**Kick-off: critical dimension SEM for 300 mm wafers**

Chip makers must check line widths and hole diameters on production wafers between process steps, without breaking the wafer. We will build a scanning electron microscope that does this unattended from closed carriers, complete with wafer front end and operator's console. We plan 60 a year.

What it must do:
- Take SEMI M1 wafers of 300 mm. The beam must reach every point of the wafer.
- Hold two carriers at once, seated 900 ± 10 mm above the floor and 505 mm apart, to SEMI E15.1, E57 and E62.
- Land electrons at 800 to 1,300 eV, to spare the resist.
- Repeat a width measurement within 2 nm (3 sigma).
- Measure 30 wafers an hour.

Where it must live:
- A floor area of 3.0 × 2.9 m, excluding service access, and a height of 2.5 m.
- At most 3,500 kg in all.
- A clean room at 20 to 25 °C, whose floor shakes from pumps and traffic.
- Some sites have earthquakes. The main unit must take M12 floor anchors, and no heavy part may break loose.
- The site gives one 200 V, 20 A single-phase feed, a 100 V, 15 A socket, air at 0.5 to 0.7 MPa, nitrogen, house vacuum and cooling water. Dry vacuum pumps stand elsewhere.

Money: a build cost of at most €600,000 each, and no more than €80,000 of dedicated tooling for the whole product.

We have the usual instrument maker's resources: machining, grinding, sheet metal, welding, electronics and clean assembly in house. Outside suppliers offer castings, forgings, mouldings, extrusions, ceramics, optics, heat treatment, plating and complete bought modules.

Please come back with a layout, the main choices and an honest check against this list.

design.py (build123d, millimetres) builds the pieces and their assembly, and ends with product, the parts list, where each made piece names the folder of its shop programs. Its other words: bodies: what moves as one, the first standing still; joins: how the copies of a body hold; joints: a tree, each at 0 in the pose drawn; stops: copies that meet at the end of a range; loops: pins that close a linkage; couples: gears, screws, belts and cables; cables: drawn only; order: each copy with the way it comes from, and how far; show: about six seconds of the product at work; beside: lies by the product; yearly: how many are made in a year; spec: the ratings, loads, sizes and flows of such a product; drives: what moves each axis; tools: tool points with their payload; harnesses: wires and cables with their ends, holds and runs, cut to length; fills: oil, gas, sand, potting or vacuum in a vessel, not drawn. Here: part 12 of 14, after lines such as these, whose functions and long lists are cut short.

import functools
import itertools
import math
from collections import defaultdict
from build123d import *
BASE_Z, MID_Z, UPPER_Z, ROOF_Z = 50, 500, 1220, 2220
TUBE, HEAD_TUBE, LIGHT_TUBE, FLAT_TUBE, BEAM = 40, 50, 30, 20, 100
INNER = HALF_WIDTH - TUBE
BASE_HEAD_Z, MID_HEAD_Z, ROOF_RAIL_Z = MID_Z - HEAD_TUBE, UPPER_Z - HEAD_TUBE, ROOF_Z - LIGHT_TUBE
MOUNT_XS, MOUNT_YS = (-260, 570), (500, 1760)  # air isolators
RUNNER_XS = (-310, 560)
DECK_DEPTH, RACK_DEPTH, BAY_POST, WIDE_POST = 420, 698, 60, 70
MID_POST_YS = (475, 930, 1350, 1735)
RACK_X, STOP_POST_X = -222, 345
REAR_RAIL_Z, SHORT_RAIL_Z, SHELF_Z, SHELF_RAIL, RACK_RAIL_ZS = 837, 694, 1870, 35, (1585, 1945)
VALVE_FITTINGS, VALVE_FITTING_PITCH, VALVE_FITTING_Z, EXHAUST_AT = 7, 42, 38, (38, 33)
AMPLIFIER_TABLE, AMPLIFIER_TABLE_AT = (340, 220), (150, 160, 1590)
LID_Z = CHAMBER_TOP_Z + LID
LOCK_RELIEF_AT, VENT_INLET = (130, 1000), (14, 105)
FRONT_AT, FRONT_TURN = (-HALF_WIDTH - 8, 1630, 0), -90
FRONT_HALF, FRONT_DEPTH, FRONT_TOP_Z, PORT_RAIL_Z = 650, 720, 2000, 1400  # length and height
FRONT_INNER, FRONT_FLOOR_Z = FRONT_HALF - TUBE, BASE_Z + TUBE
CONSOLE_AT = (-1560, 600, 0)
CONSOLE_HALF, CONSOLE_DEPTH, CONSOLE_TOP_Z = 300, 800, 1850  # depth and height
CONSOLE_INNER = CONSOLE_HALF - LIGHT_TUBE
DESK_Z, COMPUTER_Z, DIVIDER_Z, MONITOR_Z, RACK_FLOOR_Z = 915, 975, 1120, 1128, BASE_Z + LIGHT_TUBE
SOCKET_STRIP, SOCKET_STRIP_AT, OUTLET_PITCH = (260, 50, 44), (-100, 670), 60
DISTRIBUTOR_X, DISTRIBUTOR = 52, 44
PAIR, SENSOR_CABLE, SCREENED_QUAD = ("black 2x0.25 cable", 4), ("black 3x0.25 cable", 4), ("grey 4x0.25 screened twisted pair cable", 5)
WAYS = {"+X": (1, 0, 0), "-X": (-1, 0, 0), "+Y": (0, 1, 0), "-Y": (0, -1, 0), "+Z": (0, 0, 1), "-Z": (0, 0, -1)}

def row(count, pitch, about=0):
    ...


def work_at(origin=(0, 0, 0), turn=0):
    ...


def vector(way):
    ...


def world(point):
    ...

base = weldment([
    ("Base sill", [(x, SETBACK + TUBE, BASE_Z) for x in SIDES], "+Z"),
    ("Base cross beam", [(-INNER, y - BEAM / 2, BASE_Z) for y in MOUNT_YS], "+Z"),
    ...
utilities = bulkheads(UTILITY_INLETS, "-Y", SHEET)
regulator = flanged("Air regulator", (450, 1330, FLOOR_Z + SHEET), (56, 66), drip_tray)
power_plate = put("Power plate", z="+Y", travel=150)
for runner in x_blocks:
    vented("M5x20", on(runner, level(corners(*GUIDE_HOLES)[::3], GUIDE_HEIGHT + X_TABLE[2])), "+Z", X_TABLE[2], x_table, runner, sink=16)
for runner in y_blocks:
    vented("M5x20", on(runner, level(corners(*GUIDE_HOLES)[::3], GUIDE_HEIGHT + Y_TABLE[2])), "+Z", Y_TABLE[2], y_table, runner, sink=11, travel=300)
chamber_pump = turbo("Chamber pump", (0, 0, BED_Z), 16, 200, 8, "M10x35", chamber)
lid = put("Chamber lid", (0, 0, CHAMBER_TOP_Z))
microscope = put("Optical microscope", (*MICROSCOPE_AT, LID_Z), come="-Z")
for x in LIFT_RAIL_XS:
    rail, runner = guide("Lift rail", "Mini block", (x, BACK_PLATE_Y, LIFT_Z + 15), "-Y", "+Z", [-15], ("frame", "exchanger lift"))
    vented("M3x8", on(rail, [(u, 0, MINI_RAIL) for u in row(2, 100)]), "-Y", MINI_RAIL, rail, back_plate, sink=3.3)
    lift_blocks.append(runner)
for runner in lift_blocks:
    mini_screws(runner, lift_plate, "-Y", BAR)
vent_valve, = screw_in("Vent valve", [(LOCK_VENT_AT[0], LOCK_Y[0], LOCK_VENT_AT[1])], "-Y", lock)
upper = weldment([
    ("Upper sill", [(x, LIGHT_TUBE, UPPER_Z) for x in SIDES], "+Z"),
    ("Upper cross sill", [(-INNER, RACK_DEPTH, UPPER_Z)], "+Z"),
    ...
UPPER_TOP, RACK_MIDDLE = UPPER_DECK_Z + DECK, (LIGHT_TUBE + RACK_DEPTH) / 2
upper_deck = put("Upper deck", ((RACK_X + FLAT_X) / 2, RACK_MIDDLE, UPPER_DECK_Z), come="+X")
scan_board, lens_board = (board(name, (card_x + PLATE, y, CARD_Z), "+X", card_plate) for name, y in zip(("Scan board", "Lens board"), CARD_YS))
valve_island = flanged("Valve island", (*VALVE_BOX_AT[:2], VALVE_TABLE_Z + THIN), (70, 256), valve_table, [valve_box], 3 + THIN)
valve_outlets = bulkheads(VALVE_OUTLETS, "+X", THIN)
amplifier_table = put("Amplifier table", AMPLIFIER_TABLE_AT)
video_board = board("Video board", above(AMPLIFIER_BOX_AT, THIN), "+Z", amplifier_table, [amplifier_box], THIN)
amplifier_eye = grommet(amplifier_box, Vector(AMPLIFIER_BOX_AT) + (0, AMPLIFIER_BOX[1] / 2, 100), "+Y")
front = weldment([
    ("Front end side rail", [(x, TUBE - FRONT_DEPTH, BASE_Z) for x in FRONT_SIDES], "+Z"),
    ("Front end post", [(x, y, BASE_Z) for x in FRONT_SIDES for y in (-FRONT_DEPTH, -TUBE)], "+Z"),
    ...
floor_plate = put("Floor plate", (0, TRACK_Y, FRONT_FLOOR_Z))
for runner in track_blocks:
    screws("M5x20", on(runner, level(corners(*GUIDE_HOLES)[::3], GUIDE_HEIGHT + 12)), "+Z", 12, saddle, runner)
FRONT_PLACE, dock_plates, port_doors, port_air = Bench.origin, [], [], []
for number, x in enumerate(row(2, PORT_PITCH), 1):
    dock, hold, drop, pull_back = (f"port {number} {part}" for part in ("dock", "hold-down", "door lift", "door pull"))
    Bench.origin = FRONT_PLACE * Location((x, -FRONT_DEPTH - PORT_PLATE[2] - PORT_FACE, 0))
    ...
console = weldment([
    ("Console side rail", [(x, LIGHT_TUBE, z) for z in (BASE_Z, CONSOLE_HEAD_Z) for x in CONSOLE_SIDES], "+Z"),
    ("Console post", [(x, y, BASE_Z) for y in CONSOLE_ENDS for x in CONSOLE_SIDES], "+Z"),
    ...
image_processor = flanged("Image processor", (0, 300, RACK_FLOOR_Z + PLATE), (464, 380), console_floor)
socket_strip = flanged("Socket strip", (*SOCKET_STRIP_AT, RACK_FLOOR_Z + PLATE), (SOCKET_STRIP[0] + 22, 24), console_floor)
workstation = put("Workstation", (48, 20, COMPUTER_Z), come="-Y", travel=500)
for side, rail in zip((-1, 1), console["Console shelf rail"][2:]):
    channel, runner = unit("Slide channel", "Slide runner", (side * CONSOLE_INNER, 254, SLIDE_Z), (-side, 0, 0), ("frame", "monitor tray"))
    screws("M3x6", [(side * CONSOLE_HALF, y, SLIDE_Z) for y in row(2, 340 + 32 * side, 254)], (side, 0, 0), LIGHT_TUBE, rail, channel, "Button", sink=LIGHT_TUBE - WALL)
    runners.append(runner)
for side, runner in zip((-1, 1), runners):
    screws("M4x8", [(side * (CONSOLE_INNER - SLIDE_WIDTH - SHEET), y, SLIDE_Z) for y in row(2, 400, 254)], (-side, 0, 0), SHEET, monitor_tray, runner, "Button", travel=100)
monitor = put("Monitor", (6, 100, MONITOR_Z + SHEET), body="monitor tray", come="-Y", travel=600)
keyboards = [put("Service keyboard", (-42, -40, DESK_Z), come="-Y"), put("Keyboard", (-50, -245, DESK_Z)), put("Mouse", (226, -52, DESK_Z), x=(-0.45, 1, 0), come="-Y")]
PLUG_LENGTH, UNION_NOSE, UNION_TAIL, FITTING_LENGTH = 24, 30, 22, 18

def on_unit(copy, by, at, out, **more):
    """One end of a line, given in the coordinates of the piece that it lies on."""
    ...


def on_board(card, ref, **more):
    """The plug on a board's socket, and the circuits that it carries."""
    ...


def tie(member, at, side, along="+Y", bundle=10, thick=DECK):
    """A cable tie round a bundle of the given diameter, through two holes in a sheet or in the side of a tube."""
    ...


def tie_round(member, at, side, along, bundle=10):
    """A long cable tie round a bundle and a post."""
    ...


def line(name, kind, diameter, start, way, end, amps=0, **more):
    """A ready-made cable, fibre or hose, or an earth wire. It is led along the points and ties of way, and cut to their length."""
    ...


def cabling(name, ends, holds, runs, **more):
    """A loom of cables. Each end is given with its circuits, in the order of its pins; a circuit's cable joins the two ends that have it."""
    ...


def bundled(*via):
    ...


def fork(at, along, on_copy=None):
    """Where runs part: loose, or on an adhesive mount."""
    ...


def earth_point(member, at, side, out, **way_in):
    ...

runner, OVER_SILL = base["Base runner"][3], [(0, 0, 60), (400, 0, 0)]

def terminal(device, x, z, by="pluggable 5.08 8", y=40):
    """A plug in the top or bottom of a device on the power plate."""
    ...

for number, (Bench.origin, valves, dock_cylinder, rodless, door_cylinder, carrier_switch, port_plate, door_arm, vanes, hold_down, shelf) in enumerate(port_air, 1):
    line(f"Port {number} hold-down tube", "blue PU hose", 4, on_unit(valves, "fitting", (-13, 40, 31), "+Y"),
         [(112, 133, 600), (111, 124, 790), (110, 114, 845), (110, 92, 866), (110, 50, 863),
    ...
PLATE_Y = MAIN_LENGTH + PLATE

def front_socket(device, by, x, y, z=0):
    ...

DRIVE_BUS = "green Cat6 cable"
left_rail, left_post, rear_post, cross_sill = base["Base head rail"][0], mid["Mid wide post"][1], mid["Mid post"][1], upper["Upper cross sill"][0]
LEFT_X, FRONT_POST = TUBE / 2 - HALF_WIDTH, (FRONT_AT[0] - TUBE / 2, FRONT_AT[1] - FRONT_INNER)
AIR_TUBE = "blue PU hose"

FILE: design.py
line("Nitrogen tube", "white PTFE hose", 6, on_unit(utilities[0], "fitting", (0, 0, -UNION_TAIL), "-Z"),
     [(-295, 280, 145), (-295, 335, 175), (-315, 445, 250), (-317, 486, 289), (-314, 497, 310), tie(base["Base leg"][0], (RUNNER_XS[0], MOUNT_YS[0], 330), "-X", "+Z", 6),
      (-314, 502, 350), (-317, 511, 371), (-320, 520, 390), (-335, 800, 665), (-355, 915, 835)],
     on_unit(vent_valve, "fitting", (0, -VENT_INLET[0], VENT_INLET[1]), "-Y"))
line("Exhaust tube", "white PU hose", 8, on_unit(valve_island, "fitting", (EXHAUST_AT[0], -120, EXHAUST_AT[1]), "-Y", after=valve_outlets[0]),
     [(539, 48, 1424), (535, 20, 1412), (522, 10, 1375), (490, 35, 1310), (465, 90, 1270), (452, 150, 1260),
      *(tie(upper_deck, (450, y, UPPER_TOP), "+Z", "+Y", 8) for y in (190, 460)), (440, 520, 1258), (415, 562, 1225), (375, 575, 1100), (345, 570, 800), (350, 570, 660),
      (375, 585, 520), (380, 560, 380), (362, 370, 170), (360, 330, 80)],
     {"by": "open", "at": (360, 330, 20), "out": WAYS["+Z"]})
for name, union, side, way in (("Cooling water feed", utilities[4], -1, [(-222, 300, 202), (-150, 400, 225), (200, 420, 290), (440, 440, 310), (510, 540, 320), (560, 720, 355), (610, 860, 410)]),
                               ("Cooling water return", utilities[5], 1, [(-152, 290, 202), (-95, 372, 215), (200, 395, 270), (470, 420, 290), (540, 520, 270), (600, 700, 315), (640, 860, 410)])):
    x, out = RUNNER_XS[1] + 68 + 13 * side, vector((1, -0.4 * side, 0))
    line(name, "white PU hose", 6, on_unit(union, "fitting", (0, 0, -UNION_TAIL), "-Z"),
         [*way, (x, 925, 444), tie(runner, (x, 960, BASE_HEAD_Z), "-Z", "+Y", 6), (x - 2, 1000, 442), (x - 50, 1110 + 30 * side, 385), (440, 1200 + 90 * side, 470),
          (340, 1220 + 56 * side, 555)],
         on_unit(chamber_pump, "fitting", out * 89 + (0, 0, 180), out))

# To the console, through the slot in its back
console_sill = base["Base sill"][0]
cabling("Image cables",
        {**{name: (on_unit(image_processor, by, (x, 210, 200), "+Y"), name) for name, by, x in (("ramps", "D-sub 9", 100), ("video", "BNC", 60), ("camera", "M12 4", 20))},
         "scan": on_board(scan_board, "J2"), "amplifier": on_board(video_board, "J3", by="SMA", after=amplifier_eye),
         "microscope": (on_unit(microscope, "M12 4", (0, 18, 80), "+Y"), "camera")},
        {"slot": fork((-800, 540, 165), "+X"), "sill": tie(cross_sill, (-380, RACK_DEPTH + 25, UPPER_Z), "-Z", "+X"),
         "rack": tie(upper["Rack rail"][0], (RACK_X + 15, 480, RACK_RAIL_ZS[0]), "-Z", "-Y", 7)},
        [["ramps", (-995, 500, 280), (-965, 505, 265), (-855, 535, 180), "slot"], ["video", (-970, 540, 265), (-860, 540, 180), "slot"],
         ["camera", (-985, 580, 280), (-960, 575, 265), (-855, 550, 180), (-830, 540, 170), "slot"],
         bundled("slot", (-750, 570, 190), (-730, 640, 255), (-740, 815, 435), (-740, 845, 480), (-718, 880, 543), (-662, 930, 595), (-662, 955, 621), (-664, 963, 637),
                 *(tie_round(left_post, (-INNER, MID_POST_YS[1] + 35, z), "+X", "+Z", 12) for z in (650, 1020)), (-661, 961, 1046), (-640, 940, 1080), (-605, 905, 1115),
                 (-475, 770, 1190), (-415, 729, 1211), "sill"),
         ["sill", (-368, 725, 1215), (-354, 732, 1214), (-339, 746, 1215), (-328, 754, 1222), (-305, 755, 1250), (-290, 735, 1300), (-225, 550, 1540), (-209, 503, 1578),
          "rack", (-204, 460, 1581), (-191, 435, 1580), (-165, 408, 1588), (-132, 378, 1606), (-118, 353, 1629), (-127, 334, 1650), (-148, 327, 1658), "scan"],
         ["rack", (-205, 460, 1581), (-196, 439, 1580), (-140, 375, 1580), (-2, 272, 1598), (19, 259, 1596), (40, 250, 1593),
          tie(amplifier_table, (60, 248, AMPLIFIER_TABLE_AT[2]), "+Z", "+X", 3), (87, 247, 1595), (130, 240, 1615), (170, 225, 1650), (200, 200, 1675), (211, 173, 1686),
          (210, 145, 1685), (200, 120, 1670), (190, 100, 1650), "amplifier"],
         ["sill", (-342, 732, 1213), (-320, 745, 1210), (-260, 805, 1205), (-179, 917, 1192), *(fork((-170, y, LID_Z + 2.5), "+Y", lid) for y in (960, 1320)),
          (-165, 1338, 1189), (-152, 1351, 1191), (-125, 1365, 1195), (25, 1385, 1205), (130, 1466, 1238), (168, 1480, 1255), (192, 1468, 1262), (200, 1446, 1265),
          "microscope"]])
cabling("Console cables",
        {"button": (on_unit("Stop button-2", "screw", (0, 0, -42), "-Z", pitch=4), "console stop"),
         "workstation": (on_unit(workstation, "RJ45", (-180, 440, 45), "+Y"), "network"),
         "relay": (terminal("Safety relay-1", 0, -50, "pluggable 3.81 4", 70), "console stop"),
         "motion": (front_socket("Motion controller-1", "RJ45", -45, 90), "network")},
        {"rail": tie(console["Console shelf rail"][0], (-900, CONSOLE_AT[1] + CONSOLE_INNER, DESK_Z + 15), "-Y", "-Z"),
         "sill": tie(console_sill, (LEFT_X, 1600, BASE_Z + TUBE), "+Z", "+Y", 11), "bay": tie(power_plate, (-100, PLATE_Y, 580), "+Y", "+Z")},
        [["button", (-1100, 835, 1035), (-995, 845, 1010), (-925, 860, 980), (-908, 863, 959), "rail"],
         ["workstation", (-1050, 735, 1020), (-1020, 755, 1015), (-945, 820, 995), (-915, 850, 975), (-902, 864, 945), "rail", (-901, 862, 888), (-890, 855, 720),
          (-830, 840, 585), (-790, 795, 500), (-780, 720, 405), (-785, 675, 300), (-770, 679, 192), (-750, 690, 160), (-695, 768, 99),
          *(tie(console_sill, (LEFT_X, y, BASE_Z + TUBE), "+Z", "+Y", 11) for y in (800, 1200)), "sill", (-682, 1636, 98), (-670, 1655, 105), (-560, 1720, 130),
          (-410, 1755, 165), (-310, 1795, 240), (-150, 1940, 450), (-120, 1945, 505), (-106, 1942, 539), "bay", (-100, 1940, 620), (-115, 1960, 755), (-180, 2000, 905),
          (-195, 2005, 945), "relay"],
         ["bay", (-98, 1940, 599), (-75, 1960, 645), (15, 2055, 725), (38, 2080, 752), (50, 2076, 772), (55, 2058, 780), "motion"]])

# Inside the console; the monitor's cables hang in loops for the travel of its tray
work_at(CONSOLE_AT, FRONT_TURN)
CORD_KIND, OUTLETS = "black 3x0.75 mains cord", [on_unit(socket_strip, "C13", (x, 0, SOCKET_STRIP[2]), "+Z") for x in row(3, OUTLET_PITCH, -20)]
line("Console earth", "2.5 mm2 green-yellow", 0, on_unit(socket_strip, "ferrule", (-110, SOCKET_STRIP[1] / 2, 28), "+Y"),
     [(-210, 730, 111), (-230, 765, 114), (-260, 783, 135)], earth_point(console["Console post"][2], (-CONSOLE_INNER, CONSOLE_DEPTH - LIGHT_TUBE / 2, 190), "+X", "-Z"))
line("Console supply cord", "black 3x1.5 mains cord", 8, on_unit(socket_strip, "mould", (70, SOCKET_STRIP[1] / 2, 28), "+Y"),
     [(-30, 801, 133), (-30, 870, 130), (-30, 945, 105), (-30, 990, 60)], {"by": "open", "at": world((-30, 1010, 10)), "out": WAYS["+Z"]}, 7.8)
line("Image processor cord", CORD_KIND, 6.5, OUTLETS[0], [(-180, 661, 218), (-180, 633, 262), (-180, 596, 292)], on_unit(image_processor, "C13", (-180, 210, 220), "+Y"),
     4.5)
line("Workstation cord", CORD_KIND, 6.5, OUTLETS[1], [(-120, 665, 375), (-120, 605, 640), (-120, 600, 880), (-105, 575, 980), (-95, 545, 1030)],
     on_unit(workstation, "C13", (-140, 440, 70), "+Y"), 2)
line("Monitor cord", CORD_KIND, 6.5, OUTLETS[2],
     [(-60, 740, 395), (-70, 745, 700), (-135, 750, 870), (-263, 722, 1109), tie(console["Console shelf rail"][2], (-CONSOLE_INNER, 720, DIVIDER_Z + 20), "+X", "+Z", 7),
      (-245, 715, 1215), (-190, 705, 1215), (-170, 700, 1130), (-160, 690, 900), (-110, 670, 835), (-62, 650, 900), (-60, 645, 1220), (-58, 620, 1272)],
     on_unit(monitor, "C13", (-64, 440, 150), "+Y"), 1.3)
line("Monitor cable", "black video cable", 6, on_unit(workstation, "D-sub 15", (110, 440, 45), "+Y"),
     [(158, 560, 1015), (158, 600, 960), (150, 615, 870), (130, 660, 845), (110, 690, 900), (90, 660, 1200), (78, 620, 1275)],
     on_unit(monitor, "D-sub 15", (70, 440, 150), "+Y"))
line("Image link", DRIVE_BUS, 5, on_unit(workstation, "RJ45", (165, 440, 45), "+Y"),
     [(222, 546, 1015), (244, 609, 996), (255, 635, 980), (264, 652, 959), tie(console["Console shelf rail"][1], (CONSOLE_INNER, 660, DESK_Z + 15), "-X", "-Z", 5),
      (250, 660, 655), (255, 635, 500), (245, 605, 415), (205, 585, 330), (180, 560, 295)],
     on_unit(image_processor, "RJ45", (170, 210, 200), "+Y"))
line("Mouse cable", "grey USB cable", 3, on_unit(keyboards[2], "mould", (58, 0, 12), "+X"),
     [(185, 90, 930), (190, 470, 930), (180, 530, 945), (158, 562, 970), (151, 562, 981), (130, 530, 1010)], on_unit(workstation, "USB-A", (75, 440, 45), "+Y"), 0.1)

# Air and bus go under the front end's floor, and from one load port to the other
work_at(FRONT_AT, FRONT_TURN)
port_ends = [{name: on_unit(valves, by, (x, y, 0), "-Z")
              for name, by, x, y in (("bus in", "M8 4", -8, 9), ("bus out", "M8 4", 8, 9), ("air out", "fitting", -8, -9), ("air in", "fitting", 8, -9))}
             for _, valves, *_ in port_air]
port_rail = front["Front end rail"][0]
line("Port bus cable", *SCREENED_QUAD, front_socket("Motion controller-1", "M8 4", 70, 90),
     [(-445, 875, 770), (-440, 830, 745), (-360, 705, 660), (-340, 630, 615), (-335, 395, 530), (-330, 235, 430), (-335, 160, 360), (-355, 120, 300), (-385, 95, 230),
      (-440, 90, 150), (-440, 0, 140), (-435, -55, 108), (-420, -110, 76), (-350, -170, 80),
      *(fork((-330, y, FRONT_FLOOR_Z - 2.5), "-Y", floor_plate) for y in (-220, -540)), (-327, -584, 83), (-320, -620, 80), (-301, -676, 99), (-260, -700, 190),
      (-160, -665, 435), (-140, -675, 475)],
     port_ends[0]["bus in"], 0.4)
line("Port bus link", *SCREENED_QUAD, port_ends[0]["bus out"],
     [(-120, -688, 484), (-118, -666, 474), (-112, -652, 450), (-95, -650, 395), (-10, -685, 160), (37, -699, 97),
      tie(port_rail, (60, TUBE / 2 - FRONT_DEPTH, FRONT_FLOOR_Z), "+Z", "+X", 5), (87, -700, 97), (150, -700, 140), (250, -700, 265), (340, -670, 420), (365, -675, 470)],
     port_ends[1]["bus in"], 0.2, after="@load port 2")
line("Port air tube", AIR_TUBE, 6, on_unit(regulator, "fitting", (DISTRIBUTOR_X, 0, 50), "+Z"),
     [(300, 1220, 160), (300, 1195, 185), (300, 1135, 195), (310, 895, 145), (390, 425, 125), (420, 1, 121), (422, -48, 96), (415, -100, 80), (403, -176, 83),
      *(fork((400, y, FRONT_FLOOR_Z - 3), "-Y", floor_plate) for y in (-220, -540)), (400, -620, 80), (400, -676, 99), (400, -700, 175), (395, -680, 390), (390, -690, 435),
      (386, -714, 462)],
     port_ends[1]["air in"])
line("Port air link", AIR_TUBE, 6, port_ends[1]["air out"],
     [(367, -714, 462), (350, -695, 440), (325, -685, 405), (255, -695, 295), (210, -700, 135), (178, -700, 97),
      tie(port_rail, (160, TUBE / 2 - FRONT_DEPTH, FRONT_FLOOR_Z), "+Z", "-X", 6), (133, -698, 97), (45, -685, 175), (-80, -675, 375), (-105, -685, 430),
      (-118, -714, 462)],
     port_ends[0]["air in"], after="@load port 2")
